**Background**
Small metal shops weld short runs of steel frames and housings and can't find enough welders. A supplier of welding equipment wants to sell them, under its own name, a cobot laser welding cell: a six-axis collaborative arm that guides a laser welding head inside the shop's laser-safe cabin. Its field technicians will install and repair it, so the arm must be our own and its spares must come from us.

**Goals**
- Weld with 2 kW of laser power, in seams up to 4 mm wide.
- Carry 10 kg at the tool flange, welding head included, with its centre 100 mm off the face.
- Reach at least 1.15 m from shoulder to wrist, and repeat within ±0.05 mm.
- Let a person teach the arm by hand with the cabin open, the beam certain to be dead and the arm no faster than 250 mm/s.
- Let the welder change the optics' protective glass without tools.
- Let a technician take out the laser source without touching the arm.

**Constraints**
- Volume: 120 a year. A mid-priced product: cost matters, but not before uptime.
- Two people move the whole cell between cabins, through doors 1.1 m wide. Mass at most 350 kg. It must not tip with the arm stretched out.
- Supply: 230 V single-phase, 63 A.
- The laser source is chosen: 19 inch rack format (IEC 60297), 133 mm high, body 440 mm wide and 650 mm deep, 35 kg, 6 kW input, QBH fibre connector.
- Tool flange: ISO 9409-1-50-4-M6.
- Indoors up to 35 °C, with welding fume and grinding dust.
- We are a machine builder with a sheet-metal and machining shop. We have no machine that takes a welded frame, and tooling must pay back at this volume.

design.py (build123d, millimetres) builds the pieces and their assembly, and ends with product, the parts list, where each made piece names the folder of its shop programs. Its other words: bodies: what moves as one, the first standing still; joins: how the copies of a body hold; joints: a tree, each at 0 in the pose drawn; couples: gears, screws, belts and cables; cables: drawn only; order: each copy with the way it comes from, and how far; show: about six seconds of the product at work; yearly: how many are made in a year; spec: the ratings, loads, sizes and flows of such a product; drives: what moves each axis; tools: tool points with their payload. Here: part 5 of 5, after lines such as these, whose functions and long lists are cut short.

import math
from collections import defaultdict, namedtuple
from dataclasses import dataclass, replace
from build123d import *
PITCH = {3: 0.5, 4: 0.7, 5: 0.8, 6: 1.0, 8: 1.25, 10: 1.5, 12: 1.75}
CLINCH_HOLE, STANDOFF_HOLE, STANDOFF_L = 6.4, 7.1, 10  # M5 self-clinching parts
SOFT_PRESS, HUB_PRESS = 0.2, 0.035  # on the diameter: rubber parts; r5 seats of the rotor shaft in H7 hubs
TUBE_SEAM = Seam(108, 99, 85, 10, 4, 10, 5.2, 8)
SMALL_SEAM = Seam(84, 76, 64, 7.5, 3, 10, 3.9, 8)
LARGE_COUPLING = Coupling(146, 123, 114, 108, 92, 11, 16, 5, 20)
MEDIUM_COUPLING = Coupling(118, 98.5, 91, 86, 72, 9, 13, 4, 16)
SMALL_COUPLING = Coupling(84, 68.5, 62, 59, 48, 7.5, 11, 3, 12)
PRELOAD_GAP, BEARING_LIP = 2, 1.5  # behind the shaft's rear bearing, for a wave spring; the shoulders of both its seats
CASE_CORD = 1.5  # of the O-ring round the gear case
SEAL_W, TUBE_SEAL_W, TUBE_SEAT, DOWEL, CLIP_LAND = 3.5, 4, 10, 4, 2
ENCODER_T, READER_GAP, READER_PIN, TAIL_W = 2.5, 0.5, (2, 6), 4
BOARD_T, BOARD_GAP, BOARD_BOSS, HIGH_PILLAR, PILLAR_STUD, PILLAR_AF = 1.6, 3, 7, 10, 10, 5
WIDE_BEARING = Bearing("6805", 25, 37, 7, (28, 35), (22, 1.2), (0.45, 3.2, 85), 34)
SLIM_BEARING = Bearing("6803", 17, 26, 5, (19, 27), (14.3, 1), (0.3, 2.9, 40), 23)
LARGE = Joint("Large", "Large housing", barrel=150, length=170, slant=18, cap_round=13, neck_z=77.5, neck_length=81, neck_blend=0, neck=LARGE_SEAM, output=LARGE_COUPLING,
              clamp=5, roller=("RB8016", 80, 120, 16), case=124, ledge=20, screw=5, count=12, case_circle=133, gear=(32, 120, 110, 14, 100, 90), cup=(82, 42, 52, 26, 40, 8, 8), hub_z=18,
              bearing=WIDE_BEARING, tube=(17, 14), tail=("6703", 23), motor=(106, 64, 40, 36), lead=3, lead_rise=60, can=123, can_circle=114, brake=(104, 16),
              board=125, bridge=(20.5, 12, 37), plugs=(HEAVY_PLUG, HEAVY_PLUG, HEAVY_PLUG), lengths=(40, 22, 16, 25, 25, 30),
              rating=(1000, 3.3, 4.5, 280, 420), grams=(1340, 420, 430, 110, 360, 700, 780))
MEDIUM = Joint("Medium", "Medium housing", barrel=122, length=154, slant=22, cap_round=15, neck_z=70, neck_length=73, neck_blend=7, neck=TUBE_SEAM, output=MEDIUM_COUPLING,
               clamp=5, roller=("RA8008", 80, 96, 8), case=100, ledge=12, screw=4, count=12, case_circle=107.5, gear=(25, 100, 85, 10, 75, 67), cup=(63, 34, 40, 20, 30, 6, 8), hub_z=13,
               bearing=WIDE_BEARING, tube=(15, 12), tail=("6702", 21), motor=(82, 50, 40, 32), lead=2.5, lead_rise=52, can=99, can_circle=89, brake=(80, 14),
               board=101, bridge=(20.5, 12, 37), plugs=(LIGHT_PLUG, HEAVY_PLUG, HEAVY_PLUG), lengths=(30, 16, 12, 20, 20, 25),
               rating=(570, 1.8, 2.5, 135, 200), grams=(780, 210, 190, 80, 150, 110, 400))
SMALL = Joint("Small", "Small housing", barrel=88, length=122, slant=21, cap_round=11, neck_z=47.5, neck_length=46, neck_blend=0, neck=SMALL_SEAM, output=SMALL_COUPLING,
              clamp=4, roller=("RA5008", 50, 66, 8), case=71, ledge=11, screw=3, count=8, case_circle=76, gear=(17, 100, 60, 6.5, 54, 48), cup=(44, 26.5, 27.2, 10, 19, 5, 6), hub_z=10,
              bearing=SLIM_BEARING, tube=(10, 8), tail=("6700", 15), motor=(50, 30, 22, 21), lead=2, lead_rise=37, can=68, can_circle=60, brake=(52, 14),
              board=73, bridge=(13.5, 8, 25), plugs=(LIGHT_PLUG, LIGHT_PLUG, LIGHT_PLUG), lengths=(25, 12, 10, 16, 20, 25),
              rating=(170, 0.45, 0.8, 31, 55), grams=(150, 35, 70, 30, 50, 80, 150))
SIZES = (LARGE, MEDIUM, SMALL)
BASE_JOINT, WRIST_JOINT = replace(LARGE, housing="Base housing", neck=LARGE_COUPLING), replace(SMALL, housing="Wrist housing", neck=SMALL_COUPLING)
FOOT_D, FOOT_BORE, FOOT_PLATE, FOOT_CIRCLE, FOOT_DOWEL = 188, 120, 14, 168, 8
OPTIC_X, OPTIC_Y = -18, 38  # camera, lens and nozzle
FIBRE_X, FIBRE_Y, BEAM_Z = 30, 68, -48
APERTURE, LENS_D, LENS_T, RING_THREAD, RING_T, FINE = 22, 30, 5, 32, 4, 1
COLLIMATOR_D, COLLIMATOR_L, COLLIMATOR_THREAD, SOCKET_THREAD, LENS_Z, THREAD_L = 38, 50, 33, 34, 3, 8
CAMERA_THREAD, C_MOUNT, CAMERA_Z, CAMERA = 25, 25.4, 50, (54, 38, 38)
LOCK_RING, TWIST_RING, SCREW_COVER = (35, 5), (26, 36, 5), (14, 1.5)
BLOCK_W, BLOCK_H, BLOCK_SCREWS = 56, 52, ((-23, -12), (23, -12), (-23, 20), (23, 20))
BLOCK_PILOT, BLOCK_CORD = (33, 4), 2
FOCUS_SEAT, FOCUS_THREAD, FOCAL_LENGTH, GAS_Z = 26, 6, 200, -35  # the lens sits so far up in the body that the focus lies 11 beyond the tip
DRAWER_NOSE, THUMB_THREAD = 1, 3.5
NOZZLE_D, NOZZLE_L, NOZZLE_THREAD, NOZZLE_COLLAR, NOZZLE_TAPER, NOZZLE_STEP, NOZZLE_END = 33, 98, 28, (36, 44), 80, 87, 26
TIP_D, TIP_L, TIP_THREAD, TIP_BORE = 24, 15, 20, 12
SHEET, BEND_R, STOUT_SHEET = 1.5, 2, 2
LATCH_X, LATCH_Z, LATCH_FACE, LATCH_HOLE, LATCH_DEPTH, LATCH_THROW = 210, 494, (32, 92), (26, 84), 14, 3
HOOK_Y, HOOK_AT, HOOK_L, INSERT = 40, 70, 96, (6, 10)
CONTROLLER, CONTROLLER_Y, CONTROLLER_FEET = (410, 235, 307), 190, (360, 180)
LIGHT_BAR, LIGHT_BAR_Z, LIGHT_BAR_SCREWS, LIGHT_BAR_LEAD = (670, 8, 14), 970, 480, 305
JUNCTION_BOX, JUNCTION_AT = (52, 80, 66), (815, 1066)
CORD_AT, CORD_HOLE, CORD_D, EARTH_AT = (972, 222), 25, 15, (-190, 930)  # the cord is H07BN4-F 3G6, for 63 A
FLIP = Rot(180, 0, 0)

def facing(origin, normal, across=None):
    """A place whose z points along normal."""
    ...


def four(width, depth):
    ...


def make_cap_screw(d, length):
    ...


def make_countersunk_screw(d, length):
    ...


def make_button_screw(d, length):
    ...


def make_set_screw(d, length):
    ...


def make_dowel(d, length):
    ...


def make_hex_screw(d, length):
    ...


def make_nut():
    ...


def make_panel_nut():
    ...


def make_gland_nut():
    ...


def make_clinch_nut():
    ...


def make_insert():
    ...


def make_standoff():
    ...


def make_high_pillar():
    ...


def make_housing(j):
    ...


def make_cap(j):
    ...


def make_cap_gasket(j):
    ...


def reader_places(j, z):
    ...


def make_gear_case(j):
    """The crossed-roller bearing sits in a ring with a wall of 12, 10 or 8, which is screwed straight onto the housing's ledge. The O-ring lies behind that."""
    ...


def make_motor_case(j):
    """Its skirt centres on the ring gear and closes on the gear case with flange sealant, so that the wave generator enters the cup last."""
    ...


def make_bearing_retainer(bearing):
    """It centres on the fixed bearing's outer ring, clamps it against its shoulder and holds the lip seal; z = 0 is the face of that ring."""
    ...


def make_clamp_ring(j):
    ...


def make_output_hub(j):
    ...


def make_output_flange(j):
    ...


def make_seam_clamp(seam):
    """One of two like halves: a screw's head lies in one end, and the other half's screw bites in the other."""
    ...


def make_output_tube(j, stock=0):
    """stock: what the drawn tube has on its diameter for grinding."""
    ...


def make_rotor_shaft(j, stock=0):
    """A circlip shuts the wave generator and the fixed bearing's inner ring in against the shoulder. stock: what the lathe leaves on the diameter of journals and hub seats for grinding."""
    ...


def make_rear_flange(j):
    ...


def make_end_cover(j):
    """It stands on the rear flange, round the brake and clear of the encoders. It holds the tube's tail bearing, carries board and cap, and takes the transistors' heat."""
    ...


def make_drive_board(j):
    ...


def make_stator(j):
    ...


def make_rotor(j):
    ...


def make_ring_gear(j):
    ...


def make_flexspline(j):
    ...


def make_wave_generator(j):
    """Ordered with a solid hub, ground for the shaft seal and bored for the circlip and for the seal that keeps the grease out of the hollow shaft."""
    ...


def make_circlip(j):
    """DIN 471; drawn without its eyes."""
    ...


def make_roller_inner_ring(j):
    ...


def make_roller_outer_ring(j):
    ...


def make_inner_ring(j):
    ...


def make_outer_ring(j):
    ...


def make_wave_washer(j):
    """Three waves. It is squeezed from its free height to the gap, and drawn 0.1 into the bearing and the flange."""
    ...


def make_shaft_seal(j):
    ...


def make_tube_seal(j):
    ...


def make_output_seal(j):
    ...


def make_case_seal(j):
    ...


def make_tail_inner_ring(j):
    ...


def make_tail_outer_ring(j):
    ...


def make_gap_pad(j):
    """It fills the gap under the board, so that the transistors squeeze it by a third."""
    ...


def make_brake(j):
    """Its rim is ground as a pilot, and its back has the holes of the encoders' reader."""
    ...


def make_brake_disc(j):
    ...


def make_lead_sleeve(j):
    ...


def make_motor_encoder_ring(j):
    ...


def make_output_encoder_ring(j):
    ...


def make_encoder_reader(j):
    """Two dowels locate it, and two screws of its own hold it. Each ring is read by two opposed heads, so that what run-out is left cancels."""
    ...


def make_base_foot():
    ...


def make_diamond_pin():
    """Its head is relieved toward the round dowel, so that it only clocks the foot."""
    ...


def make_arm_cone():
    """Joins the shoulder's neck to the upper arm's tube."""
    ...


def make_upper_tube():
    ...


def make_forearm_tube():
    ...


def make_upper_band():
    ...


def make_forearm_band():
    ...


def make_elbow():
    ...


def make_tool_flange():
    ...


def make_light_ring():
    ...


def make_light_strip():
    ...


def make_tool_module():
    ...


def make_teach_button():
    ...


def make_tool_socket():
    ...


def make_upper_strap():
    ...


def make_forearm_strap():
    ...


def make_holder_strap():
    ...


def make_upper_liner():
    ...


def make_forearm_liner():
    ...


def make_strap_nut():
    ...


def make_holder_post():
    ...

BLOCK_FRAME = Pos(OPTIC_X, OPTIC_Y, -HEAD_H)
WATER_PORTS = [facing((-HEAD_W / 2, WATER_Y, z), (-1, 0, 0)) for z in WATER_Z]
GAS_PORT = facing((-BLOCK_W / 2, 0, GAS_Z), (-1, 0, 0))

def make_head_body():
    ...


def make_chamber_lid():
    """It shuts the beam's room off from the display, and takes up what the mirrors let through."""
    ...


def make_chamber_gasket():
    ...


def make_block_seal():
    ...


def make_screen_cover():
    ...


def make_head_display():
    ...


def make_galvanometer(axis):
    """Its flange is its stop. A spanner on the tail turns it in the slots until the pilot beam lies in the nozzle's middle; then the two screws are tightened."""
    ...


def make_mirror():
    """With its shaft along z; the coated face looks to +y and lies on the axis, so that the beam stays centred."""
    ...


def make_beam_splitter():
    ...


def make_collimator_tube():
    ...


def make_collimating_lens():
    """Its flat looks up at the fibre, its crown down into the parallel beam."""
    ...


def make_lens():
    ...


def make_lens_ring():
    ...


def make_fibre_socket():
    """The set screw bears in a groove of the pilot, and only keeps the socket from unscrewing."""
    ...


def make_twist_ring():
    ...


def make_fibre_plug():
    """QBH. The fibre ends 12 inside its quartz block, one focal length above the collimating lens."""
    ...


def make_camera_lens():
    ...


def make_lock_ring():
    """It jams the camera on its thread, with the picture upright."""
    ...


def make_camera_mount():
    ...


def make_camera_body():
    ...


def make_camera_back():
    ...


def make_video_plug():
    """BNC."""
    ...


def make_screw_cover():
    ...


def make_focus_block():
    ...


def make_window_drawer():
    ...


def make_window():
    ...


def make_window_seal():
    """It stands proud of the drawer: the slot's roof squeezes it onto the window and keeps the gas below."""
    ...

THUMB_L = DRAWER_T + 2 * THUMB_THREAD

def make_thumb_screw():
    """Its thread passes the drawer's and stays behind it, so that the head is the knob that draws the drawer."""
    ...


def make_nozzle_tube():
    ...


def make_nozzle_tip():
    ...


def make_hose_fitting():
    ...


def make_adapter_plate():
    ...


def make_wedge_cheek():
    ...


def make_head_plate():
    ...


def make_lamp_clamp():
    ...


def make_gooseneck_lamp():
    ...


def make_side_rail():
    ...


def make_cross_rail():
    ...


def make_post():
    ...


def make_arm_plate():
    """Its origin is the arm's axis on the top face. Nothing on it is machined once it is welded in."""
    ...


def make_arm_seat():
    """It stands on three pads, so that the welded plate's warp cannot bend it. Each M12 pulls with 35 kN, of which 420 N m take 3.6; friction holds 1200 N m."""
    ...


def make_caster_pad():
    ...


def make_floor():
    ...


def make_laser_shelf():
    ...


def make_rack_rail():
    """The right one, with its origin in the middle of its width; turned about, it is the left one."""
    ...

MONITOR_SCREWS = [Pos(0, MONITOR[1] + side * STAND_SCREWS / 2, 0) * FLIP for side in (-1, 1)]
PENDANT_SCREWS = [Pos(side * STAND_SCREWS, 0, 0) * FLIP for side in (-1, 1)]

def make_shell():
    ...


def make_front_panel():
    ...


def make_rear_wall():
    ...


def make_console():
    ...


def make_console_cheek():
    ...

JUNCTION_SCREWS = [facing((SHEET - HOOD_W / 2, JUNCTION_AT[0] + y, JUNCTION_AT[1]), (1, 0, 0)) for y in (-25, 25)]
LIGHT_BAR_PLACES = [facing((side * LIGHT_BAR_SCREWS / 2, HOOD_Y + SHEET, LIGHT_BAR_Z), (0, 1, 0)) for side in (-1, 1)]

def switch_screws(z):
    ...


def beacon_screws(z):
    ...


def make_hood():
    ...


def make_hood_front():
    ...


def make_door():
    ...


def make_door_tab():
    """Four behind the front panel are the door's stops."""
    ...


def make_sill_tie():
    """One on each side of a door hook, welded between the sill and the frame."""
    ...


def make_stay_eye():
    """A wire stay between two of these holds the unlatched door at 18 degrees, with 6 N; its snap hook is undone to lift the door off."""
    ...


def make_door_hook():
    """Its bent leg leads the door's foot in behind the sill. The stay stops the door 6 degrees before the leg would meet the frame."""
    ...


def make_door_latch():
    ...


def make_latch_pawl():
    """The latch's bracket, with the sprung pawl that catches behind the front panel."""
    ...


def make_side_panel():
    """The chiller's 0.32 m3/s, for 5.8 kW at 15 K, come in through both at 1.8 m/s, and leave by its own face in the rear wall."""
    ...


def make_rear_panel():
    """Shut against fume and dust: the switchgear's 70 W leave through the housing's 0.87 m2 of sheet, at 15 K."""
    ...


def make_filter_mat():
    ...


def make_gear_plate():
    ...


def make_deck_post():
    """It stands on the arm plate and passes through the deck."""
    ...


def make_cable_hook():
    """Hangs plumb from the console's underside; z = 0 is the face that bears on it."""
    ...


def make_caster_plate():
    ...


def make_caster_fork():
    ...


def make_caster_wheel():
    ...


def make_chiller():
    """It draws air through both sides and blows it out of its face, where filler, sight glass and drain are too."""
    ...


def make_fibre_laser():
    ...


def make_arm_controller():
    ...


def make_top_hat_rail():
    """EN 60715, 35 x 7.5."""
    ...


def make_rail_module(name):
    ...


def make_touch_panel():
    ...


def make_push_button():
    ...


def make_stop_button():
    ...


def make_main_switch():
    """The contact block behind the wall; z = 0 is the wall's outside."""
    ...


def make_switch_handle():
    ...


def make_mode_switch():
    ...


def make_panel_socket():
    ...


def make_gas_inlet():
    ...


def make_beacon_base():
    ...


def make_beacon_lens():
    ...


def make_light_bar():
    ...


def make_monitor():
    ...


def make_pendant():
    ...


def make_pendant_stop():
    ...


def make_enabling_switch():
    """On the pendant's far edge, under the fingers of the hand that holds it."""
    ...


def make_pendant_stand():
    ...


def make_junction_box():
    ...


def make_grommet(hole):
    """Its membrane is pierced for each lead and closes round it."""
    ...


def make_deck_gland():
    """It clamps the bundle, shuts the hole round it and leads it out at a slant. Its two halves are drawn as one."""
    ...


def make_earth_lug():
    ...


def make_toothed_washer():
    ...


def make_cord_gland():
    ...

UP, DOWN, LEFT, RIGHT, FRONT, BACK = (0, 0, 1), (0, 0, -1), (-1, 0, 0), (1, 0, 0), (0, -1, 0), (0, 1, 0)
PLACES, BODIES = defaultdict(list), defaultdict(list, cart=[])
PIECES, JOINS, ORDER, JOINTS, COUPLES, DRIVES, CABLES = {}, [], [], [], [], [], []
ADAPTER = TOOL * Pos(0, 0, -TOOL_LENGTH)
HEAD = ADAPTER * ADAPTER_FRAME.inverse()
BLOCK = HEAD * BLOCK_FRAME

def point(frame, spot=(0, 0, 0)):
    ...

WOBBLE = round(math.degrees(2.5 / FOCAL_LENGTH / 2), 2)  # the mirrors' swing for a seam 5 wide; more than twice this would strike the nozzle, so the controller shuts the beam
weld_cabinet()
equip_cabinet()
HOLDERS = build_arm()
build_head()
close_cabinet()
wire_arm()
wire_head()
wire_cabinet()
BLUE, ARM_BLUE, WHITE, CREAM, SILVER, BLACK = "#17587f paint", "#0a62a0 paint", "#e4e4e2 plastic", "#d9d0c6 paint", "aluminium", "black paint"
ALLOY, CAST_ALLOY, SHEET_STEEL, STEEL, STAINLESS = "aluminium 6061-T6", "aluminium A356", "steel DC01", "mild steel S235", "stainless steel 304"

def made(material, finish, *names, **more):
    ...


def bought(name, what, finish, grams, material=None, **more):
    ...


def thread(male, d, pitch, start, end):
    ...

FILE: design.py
def sockets(places, d, depth):
    return [thread(False, d, PITCH[d], point(place), point(place, (0, 0, -depth))) for place in places]

for j in SIZES:
    n, (size, ratio, *_), (watts, torque, holding, *_) = j.name, j.gear, j.rating
    made(CAST_ALLOY, ARM_BLUE, j.housing)
    made("PC-ABS", WHITE, f"{n} cap")
    made("foam", "light grey foam", f"{n} cap gasket")
    made(ALLOY, BLACK, f"{n} gear case")
    made(ALLOY, BLACK if j is SMALL else SILVER, f"{n} clamp ring")
    made(ALLOY, SILVER if j is SMALL else ARM_BLUE, f"{n} seam clamp")
    made(ALLOY, SILVER, f"{n} output flange", f"{n} output hub", f"{n} motor case", f"{n} rear flange", f"{n} end cover", f"Bearing {j.bearing.name} retainer")
    made(STAINLESS, "stainless steel", f"{n} output tube")
    made("alloy steel 42CrMo4", "steel", f"{n} rotor shaft")
    made("FR4", "green plastic", f"{n} drive board")
    reducer, roller = f"strain wave reducer, high-torque cup type, size {size}, {ratio}:1", "crossed-roller bearing {}, {} x {} x {}".format(*j.roller)
    brake, encoder = f"spring-applied brake 48 V, held open at 24 V, {holding} N m, {j.brake[0]} mm", f"magnetic encoder, 19 bit, {j.encoder} mm"
    motor = f"frameless servo motor {j.motor[0]} mm, 48 V {watts} W, {torque} N m, with thermistor"
    bought(f"{n} stator", motor, "copper", j.grams[0], "steel")
    bought(f"{n} rotor", motor, "blackened steel", j.grams[1], "steel")
    for piece, grams in zip(("ring gear", "flexspline", "wave generator"), j.grams[2:5]):
        bought(f"{n} {piece}", reducer, "steel", grams, "steel")
    for side in ("inner", "outer"):
        bought(f"{n} roller {side} ring", roller, "steel", j.grams[5] / 2, "steel")
        bought(f"{n} tail {side} ring", f"thin-section ball bearing {j.tail[0]}-ZZ, {j.tube[0]} x {j.tail[1]} x {TAIL_W}, play C2", "steel", round(j.tail[1] ** 2 / 280, 1), "steel")
        PIECES[f"Bearing {j.bearing.name} {side} ring"] = {"bought": f"BEARING {j.bearing.name}"}
    strip, free, newtons = j.bearing.spring
    bought(f"Bearing {j.bearing.name} wave washer", f"wave spring washer for a {j.bearing.outside} mm bearing, {strip} thick, {free} free, {newtons} N at {PRELOAD_GAP}", "blackened steel",
           round(strip * j.bearing.outside / 15, 1), "spring steel", flexible=True)
    bought(f"Circlip {j.shaft_seat}", f"circlip DIN 471 {j.shaft_seat} x {j.bearing.clip[1]}", "blackened steel", round(j.shaft_seat ** 2 / 300, 1), "spring steel", flexible=True)
    bought(f"{n} gap pad", f"insulating thermal gap pad {j.bridge[1]} x {j.bridge[2]} x {BOARD_GAP}, 6 W/mK", "grey rubber", round(j.bridge[1] * j.bridge[2] / 100, 1), "silicone")
    bought(f"{n} brake", brake, "blackened steel", 0.9 * j.grams[6], "steel", threads=sockets(reader_places(j, j.brake_end), 3, 6))
    bought(f"{n} brake disc", brake, "steel", 0.1 * j.grams[6], "steel")
    bought(f"{n} encoder reader", f"reader of dual {encoder}, two heads a ring, 3.3 V", "green plastic", 10)
    bought(f"{n} motor encoder ring", f"motor ring of {encoder}", "blackened steel", 10, "steel")
    bought(f"{n} output encoder ring", f"output ring of {encoder}", "blackened steel", 12, "steel")
    bought(f"{n} shaft seal", f"lip seal {j.bearing.seal[0]} x {j.bearing.seal[1]} x {SEAL_W}, FKM", "brown rubber", 3, "rubber FKM")
    bought(f"{n} output seal", f"lip seal {j.output_boss:g} x {j.output_boss + 6:g} x {SEAL_W}, NBR", "black rubber", 4, "rubber NBR")
    bought(f"{n} tube seal", f"lip seal {j.tube[0]} x {j.tube_seal} x {TUBE_SEAL_W}, FKM", "brown rubber", 3, "rubber FKM")
    bought(f"{n} lead sleeve", f"silicone sleeve {j.lead_hole:g} x {j.sleeve + SOFT_PRESS:g}", "white rubber", round(j.sleeve ** 2 / 400, 2), "silicone")
    PIECES[f"{n} case seal"] = {"bought": f"ORING {j.groove - 0.2:g}x{CASE_CORD:g}"}
bought("High pillar", "hexagon pillar M3 x 10, male and female", "brass", 1.6, "brass", threads=[thread(True, 3, 0.5, 0, -PILLAR_STUD), thread(False, 3, 0.5, HIGH_PILLAR, HIGH_PILLAR - 7)])

made(ALLOY, ARM_BLUE, "Base foot", "Arm cone", "Upper tube", "Forearm tube")
made(CAST_ALLOY, ARM_BLUE, "Elbow", BASE_JOINT.housing, WRIST_JOINT.housing)
made("acrylic", "#20e896 plastic", "Light ring")
made(STAINLESS, "stainless steel", "Upper strap", "Forearm strap", "Holder strap", "Holder post")
for size, seam in (("Upper", TUBE_SEAM), ("Forearm", SMALL_SEAM)):
    bought(f"{size} band", f"flat rubber band for {seam.outer} mm", "black rubber", 4, "rubber EPDM")
    bought(f"{size} liner", f"rubber liner for a {seam.outer} mm pipe clamp", "black rubber", 16, "rubber EPDM")
bought("Strap nut", "weld nut 13 across flats", "stainless steel", 5, STAINLESS)
bought("Diamond pin", f"diamond locating pin {FOOT_DOWEL} x 24, hardened", "steel", 8, "steel")
bought("Light strip", "flexible LED strip 24 V 1 W, green", "white plastic", 4, flexible=True)
bought("Tool module", "potted CAN input and output module, 48 V to 24 V 1.5 A, with 120 ohm bus end", "black plastic", 12)
bought("Teach button", "push button M10 x 1, 24 V", "black plastic", 6, threads=[thread(True, 10, 1, 0, -12)])
bought("Tool socket", "M8 socket, 8 pins, 24 V 1.5 A", "nickel", 8, threads=[thread(True, 10, 1, 0, -12)])
PIECES.update({"Nut": {"bought": "ISO4032 M6"}, "Clinch nut": {"bought": "CLINCH M5"}, "Insert": {"bought": f"INSERT M5x{INSERT[1]}"}, "Standoff": {"bought": f"STANDOFF M5x{STANDOFF_L}"}})

made(ALLOY, SILVER, "Tool flange", "Adapter plate", "Wedge cheek", "Head plate", "Screen cover", "Window drawer", "Lamp clamp")
made(ALLOY, SILVER, "Head body", threads=[thread(False, COLLIMATOR_THREAD, 1, (FIBRE_X, FIBRE_Y, 0), (FIBRE_X, FIBRE_Y, -THREAD_L)), thread(False, CAMERA_THREAD, FINE, (OPTIC_X, OPTIC_Y, 0), (OPTIC_X, OPTIC_Y, -THREAD_L)),
                                          thread(False, RING_THREAD, FINE, *[point(BLOCK_FRAME, (0, 0, FOCUS_SEAT - LENS_T - z)) for z in (FOCUS_THREAD, 0)])])
made("aluminium 5052-H32", "black anodised aluminium", "Chamber lid")
made("rubber FKM", "brown rubber", "Chamber gasket")
PIECES["Block seal"] = {"bought": f"ORING {BLOCK_PILOT[0]}x{BLOCK_CORD}"}
made(ALLOY, SILVER, "Collimator tube", threads=[thread(True, COLLIMATOR_THREAD, 1, -THREAD_L, -2), thread(False, SOCKET_THREAD, 1, COLLIMATOR_L, COLLIMATOR_L - THREAD_L),
                                                thread(False, RING_THREAD, FINE, LENS_Z + LENS_T + RING_T + 1, LENS_Z + LENS_T - 0.5)])
made(ALLOY, SILVER, "Focus block", threads=[thread(False, NOZZLE_THREAD, 1, -BLOCK_H, THREAD_L - BLOCK_H)])
made(ALLOY, SILVER, "Lens ring", threads=[thread(True, RING_THREAD, FINE, 0, RING_T)])
made(ALLOY, SILVER, "Nozzle tube", threads=[thread(True, NOZZLE_THREAD, 1, THREAD_L, 2), thread(False, TIP_THREAD, 1, -NOZZLE_L, THREAD_L - NOZZLE_L)])
made("copper", "copper", "Nozzle tip", threads=[thread(True, TIP_THREAD, 1, THREAD_L, 2)])
bought("Head display", "4 inch touch display 24 V 4 W", "#a8c8f8 plastic", 140)
for axis, grams in (("X", 170), ("Y", 120)):
    bought(f"{axis} galvanometer", f"galvanometer motor {axis}, 28 mm, 15 V, flanged, with mirror", "blackened steel", grams, "steel")
    bought(f"{axis} mirror", f"galvanometer motor {axis}, 28 mm, 15 V, flanged, with mirror", "chrome", 9)
bought("Beam splitter", "beam splitter 44 x 28 x 4, 1070 nm", "clear", 11, "glass")
bought("Collimating lens", "plano-convex fused silica lens 30 mm, F75", "clear", 10, "glass")
bought("Focus lens", f"fused silica lens 30 mm, F{FOCAL_LENGTH}", "clear", 8, "glass")
bought("Window", "protective window 25.4 x 4, fused silica", "clear", 4, "glass")
bought("Window seal", "sealing ring 25.4 x 2.85, FKM with a PTFE sliding face", "brown rubber", 0.6, "rubber FKM")
bought("Thumb screw", f"captive knurled thumb screw M3 x {THUMB_L:g}", "stainless steel", 3, threads=[thread(True, 3, 0.5, THUMB_THREAD - THUMB_L, -THUMB_L)])
bought("Hose fitting", "push-in fitting M6 with captive seal, for 6 mm tube", "stainless steel", 7, "stainless steel 316", threads=[thread(True, 6, 1, 0, -5)])
bought("Fibre socket", "QBH socket with twist lock and interlock contact", "blackened steel", 160, threads=[thread(True, SOCKET_THREAD, 1, COLLIMATOR_L, COLLIMATOR_L - THREAD_L + 1)])
bought("Twist ring", PIECES["Fibre socket"]["bought"], "stainless steel", 15)
bought("Fibre plug", "QBH fibre connector, water-cooled, 2 kW", "stainless steel", 260, "stainless steel 304")
bought("Camera lens", "C-mount video lens, 50 mm", "black plastic", 90, threads=[thread(True, CAMERA_THREAD, FINE, 0, 1 - THREAD_L), thread(True, C_MOUNT, 0.794, CAMERA_Z + 4, CAMERA_Z - LOCK_RING[1])])
bought("Lock ring", "C-mount lock ring", "aluminium", 6, threads=[thread(False, C_MOUNT, 0.794, CAMERA_Z - LOCK_RING[1], CAMERA_Z)])
CAMERA_UNIT = "video camera with crosshair, C-mount, 12 V 2 W"
bought("Camera mount", CAMERA_UNIT, "black plastic", 40, threads=[thread(False, C_MOUNT, 0.794, CAMERA_Z, CAMERA_Z + 6)])
bought("Camera body", CAMERA_UNIT, "#8e1c30 paint", 110)
bought("Camera back", CAMERA_UNIT, "black plastic", 40)
bought("Video plug", CAMERA_UNIT, "nickel", 12)
bought("Screw cover", "self-adhesive screw cover, 14 mm", "light grey plastic", 0.3)
bought("Gooseneck lamp", "gooseneck LED lamp, blue, 24 V 3 W", "chrome", 210)

made(STEEL, BLUE, "Side rail", "Cross rail", "Post", "Arm plate", "Caster pad", "Rack rail", "Sill tie")
made(STEEL, "zinc steel", "Arm seat")
made(SHEET_STEEL, BLUE, "Floor", "Laser shelf", "Shell", "Front panel", "Rear wall", "Console", "Console cheek", "Hood", "Hood front")
made(SHEET_STEEL, CREAM, "Door", "Door tab", "Door hook", "Stay eye", "Side panel", "Rear panel")
made("galvanised steel DX51D", "zinc steel", "Gear plate")
made("acetal (POM)", "white plastic", "Deck post", threads=[thread(True, 10, 1.5, -14, -3)])
made("PA12", "white plastic", "Cable hook")
CASTER = "swivel caster 100 mm with total brake and long pedal, 200 kg"
bought("Caster plate", CASTER, "blackened steel", 320, "steel")
bought("Caster fork", CASTER, "#141c38 paint", 520, "steel")
bought("Caster wheel", CASTER, "#101528 plastic", 330, "PA6")
bought("Door latch", "flush push latch 92 x 32", "black plastic", 70, "zinc", threads=sockets([Pos(0, 0, -LATCH_DEPTH) * FLIP], 4, 10))
bought("Latch pawl", "bracket with sprung pawl of the flush latch", "zinc steel", 35, "spring steel")
bought("Filter mat", "filter mat G3, 490 x 370", "grey foam", 45, "foam")
bought("Chiller", "rack water chiller, two circuits, 12 l, 4.5 kW of cooling, 230 V 1800 W, with flow and heat cut-out and alarm contact", "light grey paint", 55000)
bought("Fibre laser", "fibre laser source, 2 kW output, 230 V 6000 W, with two-channel interlock", "dark grey paint", 35000)
bought("Arm controller", "arm controller, 230 V in, 48 V 1500 W out, fused 30 A, with brake chopper, two safe torque-off outputs and safety-rated limits on joints and space", "light grey paint", 16000, threads=sockets([Pos(x, y, 0) * FLIP for x, y in four(*CONTROLLER_FEET)], 6, 14))
bought("Top hat rail", "top-hat rail 35 x 7.5", "zinc steel", 150, "steel")
for name, what, finish, grams in (("Main breaker", "two-pole circuit breaker 230 V 50 A with 30 mA residual-current trip", "white", 240),
                                  ("Branch breaker", "circuit breaker 230 V 16 A, live and neutral", "white", 120), ("Contactor", "two-pole contactor 230 V 63 A with mirror contact, coil 24 V", "light grey", 380),
                                  ("Safety relay", "two-channel safety relay 24 V, six contacts, manual or automatic reset with feedback loop", "yellow", 190), ("Control supply", "power supply 230 V to 24 V 5 A", "light grey", 600),
                                  ("Mirror driver", "two-axis galvanometer driver, 230 V in, plus and minus 15 V 2 A out", "light grey", 650), ("Terminal block", "terminals with earth clamps, 63 A", "grey", 160),
                                  ("Weld controller", "weld controller 24 V 10 W, 16 programs", "dark grey", 450), ("Gas valve", "gas solenoid 24 V 4 W with pressure switch", "black", 200)):
    bought(name, what, f"{finish} plastic", grams, "PA6")
PANEL_THREAD = [thread(True, 22, 1.5, 0, -36)]
bought("Touch panel", "10 inch touch panel 24 V 8 W", "#b8b4b0 plastic", 1000, "ABS")
bought("Push button", "lit push button 22 mm, 24 V", "#28c85a plastic", 45, threads=PANEL_THREAD)
bought("Stop button", "emergency stop button 22 mm, two break contacts", "#b42c1c plastic", 60, threads=PANEL_THREAD)
bought("Main switch", "two-pole main switch 230 V 63 A, four-screw front mounting 48 x 48, with terminal covers", "grey plastic", 300, "PA6", threads=sockets(switch_screws(-SHEET), 4, 9))
bought("Switch handle", "padlockable rotary handle with front plate 64 x 64", "#b42c1c plastic", 50, "PA6")
bought("Mode switch", "key switch 22 mm, 24 V, teach and weld, two contacts each", "black plastic", 70, threads=PANEL_THREAD)
bought("Panel socket", "panel socket M22, 12 pins, 24 V", "nickel", 45, threads=PANEL_THREAD)
bought("Gas inlet", "bulkhead push-in fitting M22 for 6 mm tube", "nickel", 110, "brass", threads=PANEL_THREAD)
bought("Panel nut", "panel nut M22 x 1.5", "black plastic", 3, threads=[thread(False, 22, 1.5, 0, 4)])
bought("Beacon base", "LED beacon on a pole, 24 V 2 W", "white paint", 240, "aluminium A380", threads=sockets(beacon_screws(0), 4, 6))
bought("Beacon lens", "red snap-on lens of the beacon", "#ff4848 plastic", 50, "PC")
bought("Light bar", f"LED bar {LIGHT_BAR[0]} mm in an aluminium channel, blue, 24 V 6 W", "#4a66ff plastic", 120, threads=sockets([facing((point(place).X, 0, 0), BACK) for place in LIGHT_BAR_PLACES], 4, 6))
bought("Monitor", "8 inch video monitor on a stand, 12 V 8 W", "#1c1e24 plastic", 750, threads=sockets(MONITOR_SCREWS, 4, 7))
PENDANT_UNIT = "teach pendant with emergency stop, three-position enabling switch and desk stand, 24 V 5 W"
bought("Pendant", PENDANT_UNIT, "#d8d0d0 plastic", 450)
bought("Pendant stop", PENDANT_UNIT, "#b42c1c plastic", 20)
bought("Enabling switch", PENDANT_UNIT, "yellow plastic", 5)
bought("Pendant stand", PENDANT_UNIT, "#34343f plastic", 400, threads=sockets(PENDANT_SCREWS, 4, 7))
bought("Junction box", "video junction box with 12 V 2 A converter", "#9a9894 plastic", 220, threads=sockets([facing((0, point(place).Y - JUNCTION_AT[0], 0), RIGHT) for place in JUNCTION_SCREWS], 4, 11))
bought("Earth lug", "ring terminal M5 for 6 mm2", "tin", 2, "copper")
bought("Toothed washer", "toothed lock washer DIN 6797 A5.3", "zinc steel", 0.2, "spring steel")
for side in ("Left", "Right"):
    bought(f"{side} grommet", "membrane grommet for a 64 mm hole, pierced for each lead", "black rubber", 18, "rubber EPDM")
bought("Deck gland", "split flange gland, slanted 30 degrees, with strain relief for a 32 mm sleeve", "black plastic", 110, "PA6")
bought("Cord gland", "cable gland M25 x 1.5 with strain relief, for 11 to 17 mm", "black plastic", 18, threads=[thread(True, CORD_HOLE, 1.5, 0, -9)])
bought("Gland nut", "lock nut M25 x 1.5", "black plastic", 3, threads=[thread(False, CORD_HOLE, 1.5, 0, 4)])


def copies(piece, name):
    return [piece.moved(place) for place in PLACES[name]]


if __name__ == "__main__":
    assembly = Compound(children=[
        *copies(make_side_rail(), "Side rail"),  # Side rail
        *copies(make_cross_rail(), "Cross rail"),  # Cross rail
        *copies(make_caster_pad(), "Caster pad"),  # Caster pad
        *copies(make_post(), "Post"),  # Post
        *copies(make_floor(), "Floor"),  # Floor
        *copies(make_laser_shelf(), "Laser shelf"),  # Laser shelf
        *copies(make_rack_rail(), "Rack rail"),  # Rack rail
        *copies(make_arm_plate(), "Arm plate"),  # Arm plate
        *copies(make_shell(), "Shell"),  # Shell
        *copies(make_front_panel(), "Front panel"),  # Front panel
        *copies(make_door_tab(), "Door tab"),  # Door tab
        *copies(make_console(), "Console"),  # Console
        *copies(make_console_cheek(), "Console cheek"),  # Console cheek
        *copies(make_hood(), "Hood"),  # Hood
        *copies(make_hood_front(), "Hood front"),  # Hood front
        *copies(make_rear_wall(), "Rear wall"),  # Rear wall
        *copies(make_clinch_nut(), "Clinch nut"),  # Clinch nut
        *copies(make_standoff(), "Standoff"),  # Standoff
        *copies(make_grommet(0), "Left grommet"),  # Left grommet
        *copies(make_grommet(1), "Right grommet"),  # Right grommet
        *copies(make_arm_seat(), "Arm seat"),  # Arm seat
        *copies(make_sill_tie(), "Sill tie"),  # Sill tie
        *copies(make_stay_eye(), "Stay eye"),  # Stay eye
        *copies(make_switch_handle(), "Switch handle"),  # Switch handle
        *copies(make_mode_switch(), "Mode switch"),  # Mode switch
        *copies(make_pendant_stop(), "Pendant stop"),  # Pendant stop
        *copies(make_enabling_switch(), "Enabling switch"),  # Enabling switch
        *copies(make_caster_plate(), "Caster plate"),  # Caster plate
        *copies(make_caster_fork(), "Caster fork"),  # Caster fork
        *copies(make_caster_wheel(), "Caster wheel"),  # Caster wheel
        *copies(make_cord_gland(), "Cord gland"),  # Cord gland
        *copies(make_gland_nut(), "Gland nut"),  # Gland nut
        *copies(make_gas_inlet(), "Gas inlet"),  # Gas inlet
        *copies(make_panel_nut(), "Panel nut"),  # Panel nut
        *copies(make_panel_socket(), "Panel socket"),  # Panel socket
        *copies(make_main_switch(), "Main switch"),  # Main switch
        *copies(make_cable_hook(), "Cable hook"),  # Cable hook
        *copies(make_insert(), "Insert"),  # Insert
        *copies(make_stop_button(), "Stop button"),  # Stop button
        *copies(make_push_button(), "Push button"),  # Push button
        *copies(make_touch_panel(), "Touch panel"),  # Touch panel
        *copies(make_deck_gland(), "Deck gland"),  # Deck gland
        *copies(make_chiller(), "Chiller"),  # Chiller
        *copies(make_fibre_laser(), "Fibre laser"),  # Fibre laser
        *copies(make_arm_controller(), "Arm controller"),  # Arm controller
        *copies(make_beacon_base(), "Beacon base"),  # Beacon base
        *copies(make_beacon_lens(), "Beacon lens"),  # Beacon lens
        *copies(make_junction_box(), "Junction box"),  # Junction box
        *copies(make_light_bar(), "Light bar"),  # Light bar
        *copies(make_gear_plate(), "Gear plate"),  # Gear plate
        *copies(make_top_hat_rail(), "Top hat rail"),  # Top hat rail
        *copies(make_earth_lug(), "Earth lug"),  # Earth lug
        *copies(make_toothed_washer(), "Toothed washer"),  # Toothed washer
        *copies(make_rail_module("Main breaker"), "Main breaker"),  # Main breaker
        *copies(make_rail_module("Branch breaker"), "Branch breaker"),  # Branch breaker
        *copies(make_rail_module("Contactor"), "Contactor"),  # Contactor
        *copies(make_rail_module("Safety relay"), "Safety relay"),  # Safety relay
        *copies(make_rail_module("Control supply"), "Control supply"),  # Control supply
        *copies(make_rail_module("Mirror driver"), "Mirror driver"),  # Mirror driver
        *copies(make_rail_module("Terminal block"), "Terminal block"),  # Terminal block
        *copies(make_rail_module("Weld controller"), "Weld controller"),  # Weld controller
        *copies(make_rail_module("Gas valve"), "Gas valve"),  # Gas valve
        *copies(make_rotor_shaft(LARGE), "Large rotor shaft"),  # Large rotor shaft
        *copies(make_rotor(LARGE), "Large rotor"),  # Large rotor
        *copies(make_motor_case(LARGE), "Large motor case"),  # Large motor case
        *copies(make_end_cover(LARGE), "Large end cover"),  # Large end cover
        *copies(make_tail_inner_ring(LARGE), "Large tail inner ring"),  # Large tail inner ring
        *copies(make_tail_outer_ring(LARGE), "Large tail outer ring"),  # Large tail outer ring
        *copies(make_gap_pad(LARGE), "Large gap pad"),  # Large gap pad
        *copies(make_seam_clamp(LARGE_COUPLING), "Large seam clamp"),  # Large seam clamp
        *copies(make_output_hub(LARGE), "Large output hub"),  # Large output hub
        *copies(make_output_tube(LARGE), "Large output tube"),  # Large output tube
        *copies(make_ring_gear(LARGE), "Large ring gear"),  # Large ring gear
        *copies(make_gear_case(LARGE), "Large gear case"),  # Large gear case
        *copies(make_inner_ring(LARGE), "Bearing 6805 inner ring"),  # Bearing 6805 inner ring
        *copies(make_outer_ring(LARGE), "Bearing 6805 outer ring"),  # Bearing 6805 outer ring
        *copies(make_stator(LARGE), "Large stator"),  # Large stator
        *copies(make_wave_washer(LARGE), "Bearing 6805 wave washer"),  # Bearing 6805 wave washer
        *copies(make_rear_flange(LARGE), "Large rear flange"),  # Large rear flange
        *copies(make_lead_sleeve(LARGE), "Large lead sleeve"),  # Large lead sleeve
        *copies(make_brake(LARGE), "Large brake"),  # Large brake
        *copies(make_brake_disc(LARGE), "Large brake disc"),  # Large brake disc
        *copies(make_motor_encoder_ring(LARGE), "Large motor encoder ring"),  # Large motor encoder ring
        *copies(make_shaft_seal(LARGE), "Large shaft seal"),  # Large shaft seal
        *copies(make_flexspline(LARGE), "Large flexspline"),  # Large flexspline
        *copies(make_wave_generator(LARGE), "Large wave generator"),  # Large wave generator
        *copies(make_tube_seal(LARGE), "Large tube seal"),  # Large tube seal
        *copies(make_roller_inner_ring(LARGE), "Large roller inner ring"),  # Large roller inner ring
        *copies(make_roller_outer_ring(LARGE), "Large roller outer ring"),  # Large roller outer ring
        *copies(make_case_seal(LARGE), "Large case seal"),  # Large case seal
        *copies(make_housing(LARGE), "Large housing"),  # Large housing
        *copies(make_clamp_ring(LARGE), "Large clamp ring"),  # Large clamp ring
        *copies(make_output_seal(LARGE), "Large output seal"),  # Large output seal
        *copies(make_output_flange(LARGE), "Large output flange"),  # Large output flange
        *copies(make_encoder_reader(LARGE), "Large encoder reader"),  # Large encoder reader
        *copies(make_bearing_retainer(WIDE_BEARING), "Bearing 6805 retainer"),  # Bearing 6805 retainer
        *copies(make_bearing_retainer(SLIM_BEARING), "Bearing 6803 retainer"),  # Bearing 6803 retainer
        *copies(make_circlip(LARGE), "Circlip 23"),  # Circlip 23
        *copies(make_circlip(SMALL), "Circlip 15"),  # Circlip 15
        *copies(make_housing(BASE_JOINT), "Base housing"),  # Base housing
        *copies(make_housing(WRIST_JOINT), "Wrist housing"),  # Wrist housing
        *copies(make_output_encoder_ring(LARGE), "Large output encoder ring"),  # Large output encoder ring
        *copies(make_drive_board(LARGE), "Large drive board"),  # Large drive board
        *copies(make_high_pillar(), "High pillar"),  # High pillar
        *copies(make_cap_gasket(LARGE), "Large cap gasket"),  # Large cap gasket
        *copies(make_cap(LARGE), "Large cap"),  # Large cap
        *copies(make_rotor_shaft(MEDIUM), "Medium rotor shaft"),  # Medium rotor shaft
        *copies(make_rotor(MEDIUM), "Medium rotor"),  # Medium rotor
        *copies(make_motor_case(MEDIUM), "Medium motor case"),  # Medium motor case
        *copies(make_end_cover(MEDIUM), "Medium end cover"),  # Medium end cover
        *copies(make_tail_inner_ring(MEDIUM), "Medium tail inner ring"),  # Medium tail inner ring
        *copies(make_tail_outer_ring(MEDIUM), "Medium tail outer ring"),  # Medium tail outer ring
        *copies(make_gap_pad(MEDIUM), "Medium gap pad"),  # Medium gap pad
        *copies(make_seam_clamp(MEDIUM_COUPLING), "Medium seam clamp"),  # Medium seam clamp
        *copies(make_output_hub(MEDIUM), "Medium output hub"),  # Medium output hub
        *copies(make_output_tube(MEDIUM), "Medium output tube"),  # Medium output tube
        *copies(make_ring_gear(MEDIUM), "Medium ring gear"),  # Medium ring gear
        *copies(make_gear_case(MEDIUM), "Medium gear case"),  # Medium gear case
        *copies(make_stator(MEDIUM), "Medium stator"),  # Medium stator
        *copies(make_rear_flange(MEDIUM), "Medium rear flange"),  # Medium rear flange
        *copies(make_lead_sleeve(MEDIUM), "Medium lead sleeve"),  # Medium lead sleeve
        *copies(make_brake(MEDIUM), "Medium brake"),  # Medium brake
        *copies(make_brake_disc(MEDIUM), "Medium brake disc"),  # Medium brake disc
        *copies(make_motor_encoder_ring(MEDIUM), "Medium motor encoder ring"),  # Medium motor encoder ring
        *copies(make_shaft_seal(MEDIUM), "Medium shaft seal"),  # Medium shaft seal
        *copies(make_flexspline(MEDIUM), "Medium flexspline"),  # Medium flexspline
        *copies(make_wave_generator(MEDIUM), "Medium wave generator"),  # Medium wave generator
        *copies(make_tube_seal(MEDIUM), "Medium tube seal"),  # Medium tube seal
        *copies(make_roller_inner_ring(MEDIUM), "Medium roller inner ring"),  # Medium roller inner ring
        *copies(make_roller_outer_ring(MEDIUM), "Medium roller outer ring"),  # Medium roller outer ring
        *copies(make_case_seal(MEDIUM), "Medium case seal"),  # Medium case seal
        *copies(make_housing(MEDIUM), "Medium housing"),  # Medium housing
        *copies(make_clamp_ring(MEDIUM), "Medium clamp ring"),  # Medium clamp ring
        *copies(make_output_seal(MEDIUM), "Medium output seal"),  # Medium output seal
        *copies(make_output_flange(MEDIUM), "Medium output flange"),  # Medium output flange
        *copies(make_encoder_reader(MEDIUM), "Medium encoder reader"),  # Medium encoder reader
        *copies(make_output_encoder_ring(MEDIUM), "Medium output encoder ring"),  # Medium output encoder ring
        *copies(make_drive_board(MEDIUM), "Medium drive board"),  # Medium drive board
        *copies(make_cap_gasket(MEDIUM), "Medium cap gasket"),  # Medium cap gasket
        *copies(make_cap(MEDIUM), "Medium cap"),  # Medium cap
        *copies(make_rotor_shaft(SMALL), "Small rotor shaft"),  # Small rotor shaft
        *copies(make_rotor(SMALL), "Small rotor"),  # Small rotor
        *copies(make_motor_case(SMALL), "Small motor case"),  # Small motor case
        *copies(make_end_cover(SMALL), "Small end cover"),  # Small end cover
        *copies(make_tail_inner_ring(SMALL), "Small tail inner ring"),  # Small tail inner ring
        *copies(make_tail_outer_ring(SMALL), "Small tail outer ring"),  # Small tail outer ring
        *copies(make_gap_pad(SMALL), "Small gap pad"),  # Small gap pad
        *copies(make_seam_clamp(SMALL_COUPLING), "Small seam clamp"),  # Small seam clamp
        *copies(make_output_hub(SMALL), "Small output hub"),  # Small output hub
        *copies(make_output_tube(SMALL), "Small output tube"),  # Small output tube
        *copies(make_ring_gear(SMALL), "Small ring gear"),  # Small ring gear
        *copies(make_gear_case(SMALL), "Small gear case"),  # Small gear case
        *copies(make_inner_ring(SMALL), "Bearing 6803 inner ring"),  # Bearing 6803 inner ring
        *copies(make_outer_ring(SMALL), "Bearing 6803 outer ring"),  # Bearing 6803 outer ring
        *copies(make_stator(SMALL), "Small stator"),  # Small stator
        *copies(make_wave_washer(SMALL), "Bearing 6803 wave washer"),  # Bearing 6803 wave washer
        *copies(make_rear_flange(SMALL), "Small rear flange"),  # Small rear flange
        *copies(make_lead_sleeve(SMALL), "Small lead sleeve"),  # Small lead sleeve
        *copies(make_brake(SMALL), "Small brake"),  # Small brake
        *copies(make_brake_disc(SMALL), "Small brake disc"),  # Small brake disc
        *copies(make_motor_encoder_ring(SMALL), "Small motor encoder ring"),  # Small motor encoder ring
        *copies(make_shaft_seal(SMALL), "Small shaft seal"),  # Small shaft seal
        *copies(make_flexspline(SMALL), "Small flexspline"),  # Small flexspline
        *copies(make_wave_generator(SMALL), "Small wave generator"),  # Small wave generator
        *copies(make_tube_seal(SMALL), "Small tube seal"),  # Small tube seal
        *copies(make_roller_inner_ring(SMALL), "Small roller inner ring"),  # Small roller inner ring
        *copies(make_roller_outer_ring(SMALL), "Small roller outer ring"),  # Small roller outer ring
        *copies(make_case_seal(SMALL), "Small case seal"),  # Small case seal
        *copies(make_housing(SMALL), "Small housing"),  # Small housing
        *copies(make_clamp_ring(SMALL), "Small clamp ring"),  # Small clamp ring
        *copies(make_output_seal(SMALL), "Small output seal"),  # Small output seal
        *copies(make_output_flange(SMALL), "Small output flange"),  # Small output flange
        *copies(make_encoder_reader(SMALL), "Small encoder reader"),  # Small encoder reader
        *copies(make_output_encoder_ring(SMALL), "Small output encoder ring"),  # Small output encoder ring
        *copies(make_drive_board(SMALL), "Small drive board"),  # Small drive board
        *copies(make_cap_gasket(SMALL), "Small cap gasket"),  # Small cap gasket
        *copies(make_cap(SMALL), "Small cap"),  # Small cap
        *copies(make_base_foot(), "Base foot"),  # Base foot
        *copies(make_diamond_pin(), "Diamond pin"),  # Diamond pin
        *copies(make_arm_cone(), "Arm cone"),  # Arm cone
        *copies(make_upper_tube(), "Upper tube"),  # Upper tube
        *copies(make_upper_band(), "Upper band"),  # Upper band
        *copies(make_elbow(), "Elbow"),  # Elbow
        *copies(make_forearm_tube(), "Forearm tube"),  # Forearm tube
        *copies(make_forearm_band(), "Forearm band"),  # Forearm band
        *copies(make_tool_flange(), "Tool flange"),  # Tool flange
        *copies(make_tool_module(), "Tool module"),  # Tool module
        *copies(make_light_strip(), "Light strip"),  # Light strip
        *copies(make_light_ring(), "Light ring"),  # Light ring
        *copies(make_teach_button(), "Teach button"),  # Teach button
        *copies(make_tool_socket(), "Tool socket"),  # Tool socket
        *copies(make_upper_liner(), "Upper liner"),  # Upper liner
        *copies(make_upper_strap(), "Upper strap"),  # Upper strap
        *copies(make_nut(), "Nut"),  # Nut
        *copies(make_forearm_liner(), "Forearm liner"),  # Forearm liner
        *copies(make_forearm_strap(), "Forearm strap"),  # Forearm strap
        *copies(make_holder_post(), "Holder post"),  # Holder post
        *copies(make_holder_strap(), "Holder strap"),  # Holder strap
        *copies(make_strap_nut(), "Strap nut"),  # Strap nut
        *copies(make_adapter_plate(), "Adapter plate"),  # Adapter plate
        *copies(make_wedge_cheek(), "Wedge cheek"),  # Wedge cheek
        *copies(make_head_plate(), "Head plate"),  # Head plate
        *copies(make_window_drawer(), "Window drawer"),  # Window drawer
        *copies(make_window(), "Window"),  # Window
        *copies(make_window_seal(), "Window seal"),  # Window seal
        *copies(make_focus_block(), "Focus block"),  # Focus block
        *copies(make_lens(), "Focus lens"),  # Focus lens
        *copies(make_lens_ring(), "Lens ring"),  # Lens ring
        *copies(make_collimator_tube(), "Collimator tube"),  # Collimator tube
        *copies(make_collimating_lens(), "Collimating lens"),  # Collimating lens
        *copies(make_fibre_socket(), "Fibre socket"),  # Fibre socket
        *copies(make_twist_ring(), "Twist ring"),  # Twist ring
        *copies(make_lock_ring(), "Lock ring"),  # Lock ring
        *copies(make_video_plug(), "Video plug"),  # Video plug
        *copies(make_screw_cover(), "Screw cover"),  # Screw cover
        *copies(make_screen_cover(), "Screen cover"),  # Screen cover
        *copies(make_head_display(), "Head display"),  # Head display
        *copies(make_head_body(), "Head body"),  # Head body

        *copies(make_galvanometer("X"), "X galvanometer"),  # X galvanometer
        *copies(make_mirror(), "X mirror"),  # X mirror
        *copies(make_galvanometer("Y"), "Y galvanometer"),  # Y galvanometer
        *copies(make_mirror(), "Y mirror"),  # Y mirror
        *copies(make_beam_splitter(), "Beam splitter"),  # Beam splitter
        *copies(make_chamber_gasket(), "Chamber gasket"),  # Chamber gasket
        *copies(make_chamber_lid(), "Chamber lid"),  # Chamber lid
        *copies(make_block_seal(), "Block seal"),  # Block seal
        *copies(make_thumb_screw(), "Thumb screw"),  # Thumb screw
        *copies(make_hose_fitting(), "Hose fitting"),  # Hose fitting
        *copies(make_nozzle_tube(), "Nozzle tube"),  # Nozzle tube
        *copies(make_nozzle_tip(), "Nozzle tip"),  # Nozzle tip
        *copies(make_camera_lens(), "Camera lens"),  # Camera lens
        *copies(make_camera_mount(), "Camera mount"),  # Camera mount
        *copies(make_camera_body(), "Camera body"),  # Camera body
        *copies(make_camera_back(), "Camera back"),  # Camera back
        *copies(make_fibre_plug(), "Fibre plug"),  # Fibre plug
        *copies(make_gooseneck_lamp(), "Gooseneck lamp"),  # Gooseneck lamp
        *copies(make_lamp_clamp(), "Lamp clamp"),  # Lamp clamp
        *copies(make_side_panel(), "Side panel"),  # Side panel
        *copies(make_filter_mat(), "Filter mat"),  # Filter mat
        *copies(make_rear_panel(), "Rear panel"),  # Rear panel
        *copies(make_door(), "Door"),  # Door
        *copies(make_door_hook(), "Door hook"),  # Door hook
        *copies(make_door_latch(), "Door latch"),  # Door latch
        *copies(make_latch_pawl(), "Latch pawl"),  # Latch pawl
        *copies(make_deck_post(), "Deck post"),  # Deck post
        *copies(make_monitor(), "Monitor"),  # Monitor
        *copies(make_pendant_stand(), "Pendant stand"),  # Pendant stand
        *copies(make_pendant(), "Pendant"),  # Pendant
        *copies(make_button_screw(3, 6), "Button screw M3x6"),  # Button screw M3x6
        *copies(make_button_screw(3, 8), "Button screw M3x8"),  # Button screw M3x8
        *copies(make_button_screw(4, 6), "Button screw M4x6"),  # Button screw M4x6
        *copies(make_button_screw(4, 10), "Button screw M4x10"),  # Button screw M4x10
        *copies(make_button_screw(4, 12), "Button screw M4x12"),  # Button screw M4x12
        *copies(make_button_screw(5, 8), "Button screw M5x8"),  # Button screw M5x8
        *copies(make_button_screw(5, 10), "Button screw M5x10"),  # Button screw M5x10
        *copies(make_button_screw(6, 10), "Button screw M6x10"),  # Button screw M6x10
        *copies(make_button_screw(6, 12), "Button screw M6x12"),  # Button screw M6x12
        *copies(make_cap_screw(3, 8), "Cap screw M3x8"),  # Cap screw M3x8
        *copies(make_cap_screw(3, 12), "Cap screw M3x12"),  # Cap screw M3x12
        *copies(make_cap_screw(3, 20), "Cap screw M3x20"),  # Cap screw M3x20
        *copies(make_cap_screw(3, 25), "Cap screw M3x25"),  # Cap screw M3x25
        *copies(make_cap_screw(3, 30), "Cap screw M3x30"),  # Cap screw M3x30
        *copies(make_cap_screw(4, 12), "Cap screw M4x12"),  # Cap screw M4x12
        *copies(make_cap_screw(4, 16), "Cap screw M4x16"),  # Cap screw M4x16
        *copies(make_cap_screw(4, 40), "Cap screw M4x40"),  # Cap screw M4x40
        *copies(make_cap_screw(5, 10), "Cap screw M5x10"),  # Cap screw M5x10
        *copies(make_cap_screw(5, 16), "Cap screw M5x16"),  # Cap screw M5x16
        *copies(make_cap_screw(5, 20), "Cap screw M5x20"),  # Cap screw M5x20
        *copies(make_cap_screw(5, 22), "Cap screw M5x22"),  # Cap screw M5x22
        *copies(make_cap_screw(6, 12), "Cap screw M6x12"),  # Cap screw M6x12
        *copies(make_cap_screw(6, 20), "Cap screw M6x20"),  # Cap screw M6x20
        *copies(make_cap_screw(6, 25), "Cap screw M6x25"),  # Cap screw M6x25
        *copies(make_cap_screw(8, 16), "Cap screw M8x16"),  # Cap screw M8x16
        *copies(make_cap_screw(10, 25), "Cap screw M10x25"),  # Cap screw M10x25
        *copies(make_cap_screw(12, 20), "Cap screw M12x20"),  # Cap screw M12x20
        *copies(make_countersunk_screw(3, 8), "Countersunk screw M3x8"),  # Countersunk screw M3x8
        *copies(make_countersunk_screw(3, 10), "Countersunk screw M3x10"),  # Countersunk screw M3x10
        *copies(make_countersunk_screw(3, 20), "Countersunk screw M3x20"),  # Countersunk screw M3x20
        *copies(make_countersunk_screw(3, 25), "Countersunk screw M3x25"),  # Countersunk screw M3x25
        *copies(make_countersunk_screw(4, 10), "Countersunk screw M4x10"),  # Countersunk screw M4x10
        *copies(make_countersunk_screw(4, 30), "Countersunk screw M4x30"),  # Countersunk screw M4x30
        *copies(make_countersunk_screw(5, 12), "Countersunk screw M5x12"),  # Countersunk screw M5x12
        *copies(make_countersunk_screw(5, 40), "Countersunk screw M5x40"),  # Countersunk screw M5x40
        *copies(make_dowel(2, 6), "Dowel 2x6"),  # Dowel 2x6
        *copies(make_dowel(3, 10), "Dowel 3x10"),  # Dowel 3x10
        *copies(make_dowel(4, 10), "Dowel 4x10"),  # Dowel 4x10
        *copies(make_dowel(5, 10), "Dowel 5x10"),  # Dowel 5x10
        *copies(make_dowel(6, 14), "Dowel 6x14"),  # Dowel 6x14
        *copies(make_dowel(8, 24), "Dowel 8x24"),  # Dowel 8x24
        *copies(make_hex_screw(8, 12), "Hex screw M8x12"),  # Hex screw M8x12
        *copies(make_set_screw(3, 4), "Set screw M3x4"),  # Set screw M3x4
        *copies(make_set_screw(4, 5), "Set screw M4x5"),  # Set screw M4x5
        *copies(make_set_screw(6, 5), "Set screw M6x5"),  # Set screw M6x5
    ])

product = {
    "name": "Mobile cobot laser welding workstation",
    "yearly": 120,
    "pieces": PIECES,
    "bodies": BODIES,
    "joins": JOINS,
    "joints": JOINTS,
    "couples": COUPLES,
    "drives": DRIVES,
    "tools": [{"on": "Tool flange-1", "at": point(ADAPTER), "payload_kg": 10}],
    # Rails and what hangs on them:
    #   230 V, 38 A while it welds and 43 at peak: 6 mm2 cord, gland, first terminal block, 63 A main switch, 50 A breaker with residual-current trip; then the laser (27 A)
    #     through two contactors in series, the chiller (8 A) through a 16 A breaker and a contactor, and arm controller, control supply and mirror driver through a second 16 A breaker
    #   Earth: cord, first terminal block; from there to the lug on the deck and to the second block, which has the earth cores of laser, chiller, controller and both supplies;
    #     panels through toothed washers
    #   48 V 30 A at peak, 10 A at work: arm controller with a 30 A fuse, bus from board to board on two 23 A contacts and 5 mm2 a pole. The wrists and the tool module take 11.4 A at their ratings:
    #     the elbow's board fuses their 14 A contacts and 1.3 mm2 cores with 12 A. Each phase has one lead and one contact: 21 and 12 A on 23 A contacts, 3.5 A on 14 A ones.
    #     Each board fuses its brake and logic with 1 A, and pulses the open brake down to half its voltage (5 W). The largest bridge sheds its 10 W into the end cover at about 1.3 K a watt;
    #     each board drives its motor and brake and reads both encoders and the thermistor; the tool module ends the bus and makes 24 V for the light ring, the teach buttons and the tool socket
    #   24 V 5 A: control supply for the safety relays, contactor coils, weld controller, touch panel, head display, lit buttons, gas valve, beacon, light bar
    #     and lamp; the junction box makes 12 V 2 A of it for camera and monitor; the pendant hangs on the arm controller
    #   +-15 V 2 A: mirror driver, through the sleeve to both galvanometers
    #   Stop circuit, two channels throughout. Stop relay (Safety relay-1): the console's and the pendant's stop buttons in series; a green button resets it, and it feeds the other two.
    #     Beam relay (-3): mode key at WELD and cabin door shut, reset from outside the cabin through the door's socket. It closes the laser's interlock and both its contactors, whose mirror
    #     contacts it watches. The chiller's flow and heat contact opens the interlock too.
    #     Motion relay (-2): at WELD through the beam relay's contacts; at TEACH only while the pendant's enabling switch is held in its middle position. It holds both torque-off lines,
    #     and its lead tells the arm controller the mode, for 250 mm/s at TEACH. So at TEACH the laser has neither mains nor interlock, door open or shut, and the teacher keeps the key.
    #     On each board either torque-off line alone cuts the gate driver's 12 V and the brake's current, with no processor between
    "cables": CABLES,
    "order": ORDER,
    "show": [
        {"move": {"base": -40, "shoulder": 14, "elbow": -12, "wrist 1": -2, "wrist 2": -25, "flange": -25, "mirror x": 2, "mirror y": -2}, "seconds": 1.3},
        {"move": {"mirror x": -WOBBLE, "mirror y": WOBBLE}, "seconds": 0.2},
        {"light": True, "seconds": 0.2},
        {"move": {"base": 0, "shoulder": 8, "elbow": 0, "wrist 1": -8, "wrist 2": 0, "flange": 0, "mirror x": WOBBLE, "mirror y": -WOBBLE}, "seconds": 1.5, "steady": True},
        {"move": {"base": 40, "shoulder": 14, "elbow": -12, "wrist 1": -2, "wrist 2": 25, "flange": 25, "mirror x": -WOBBLE, "mirror y": WOBBLE}, "seconds": 1.5, "steady": True},
        {"light": False, "seconds": 0.2},
        {"move": {"base": 0, "shoulder": 0, "elbow": 0, "wrist 1": 0, "wrist 2": 0, "flange": 0, "mirror x": 0, "mirror y": 0}, "seconds": 1.5},
    ],
    "spec": {"grams": 295000, "volts": 230, "watts": 9500, "mates": [["Tool flange-1", "PCD 50"]],
             "flows": [{"of": "water", "bar": 3, "in": point(HEAD * WATER_PORTS[0], (0, 0, 11)), "out": point(HEAD * WATER_PORTS[1], (0, 0, 11)), "bore": 3},
                       {"of": "argon", "bar": 0.2, "in": point(BLOCK * GAS_PORT, (0, 0, 11)), "out": point(BLOCK, (0, 0, 2 - BLOCK_H - NOZZLE_L - TIP_L)), "bore": 3}]},
}
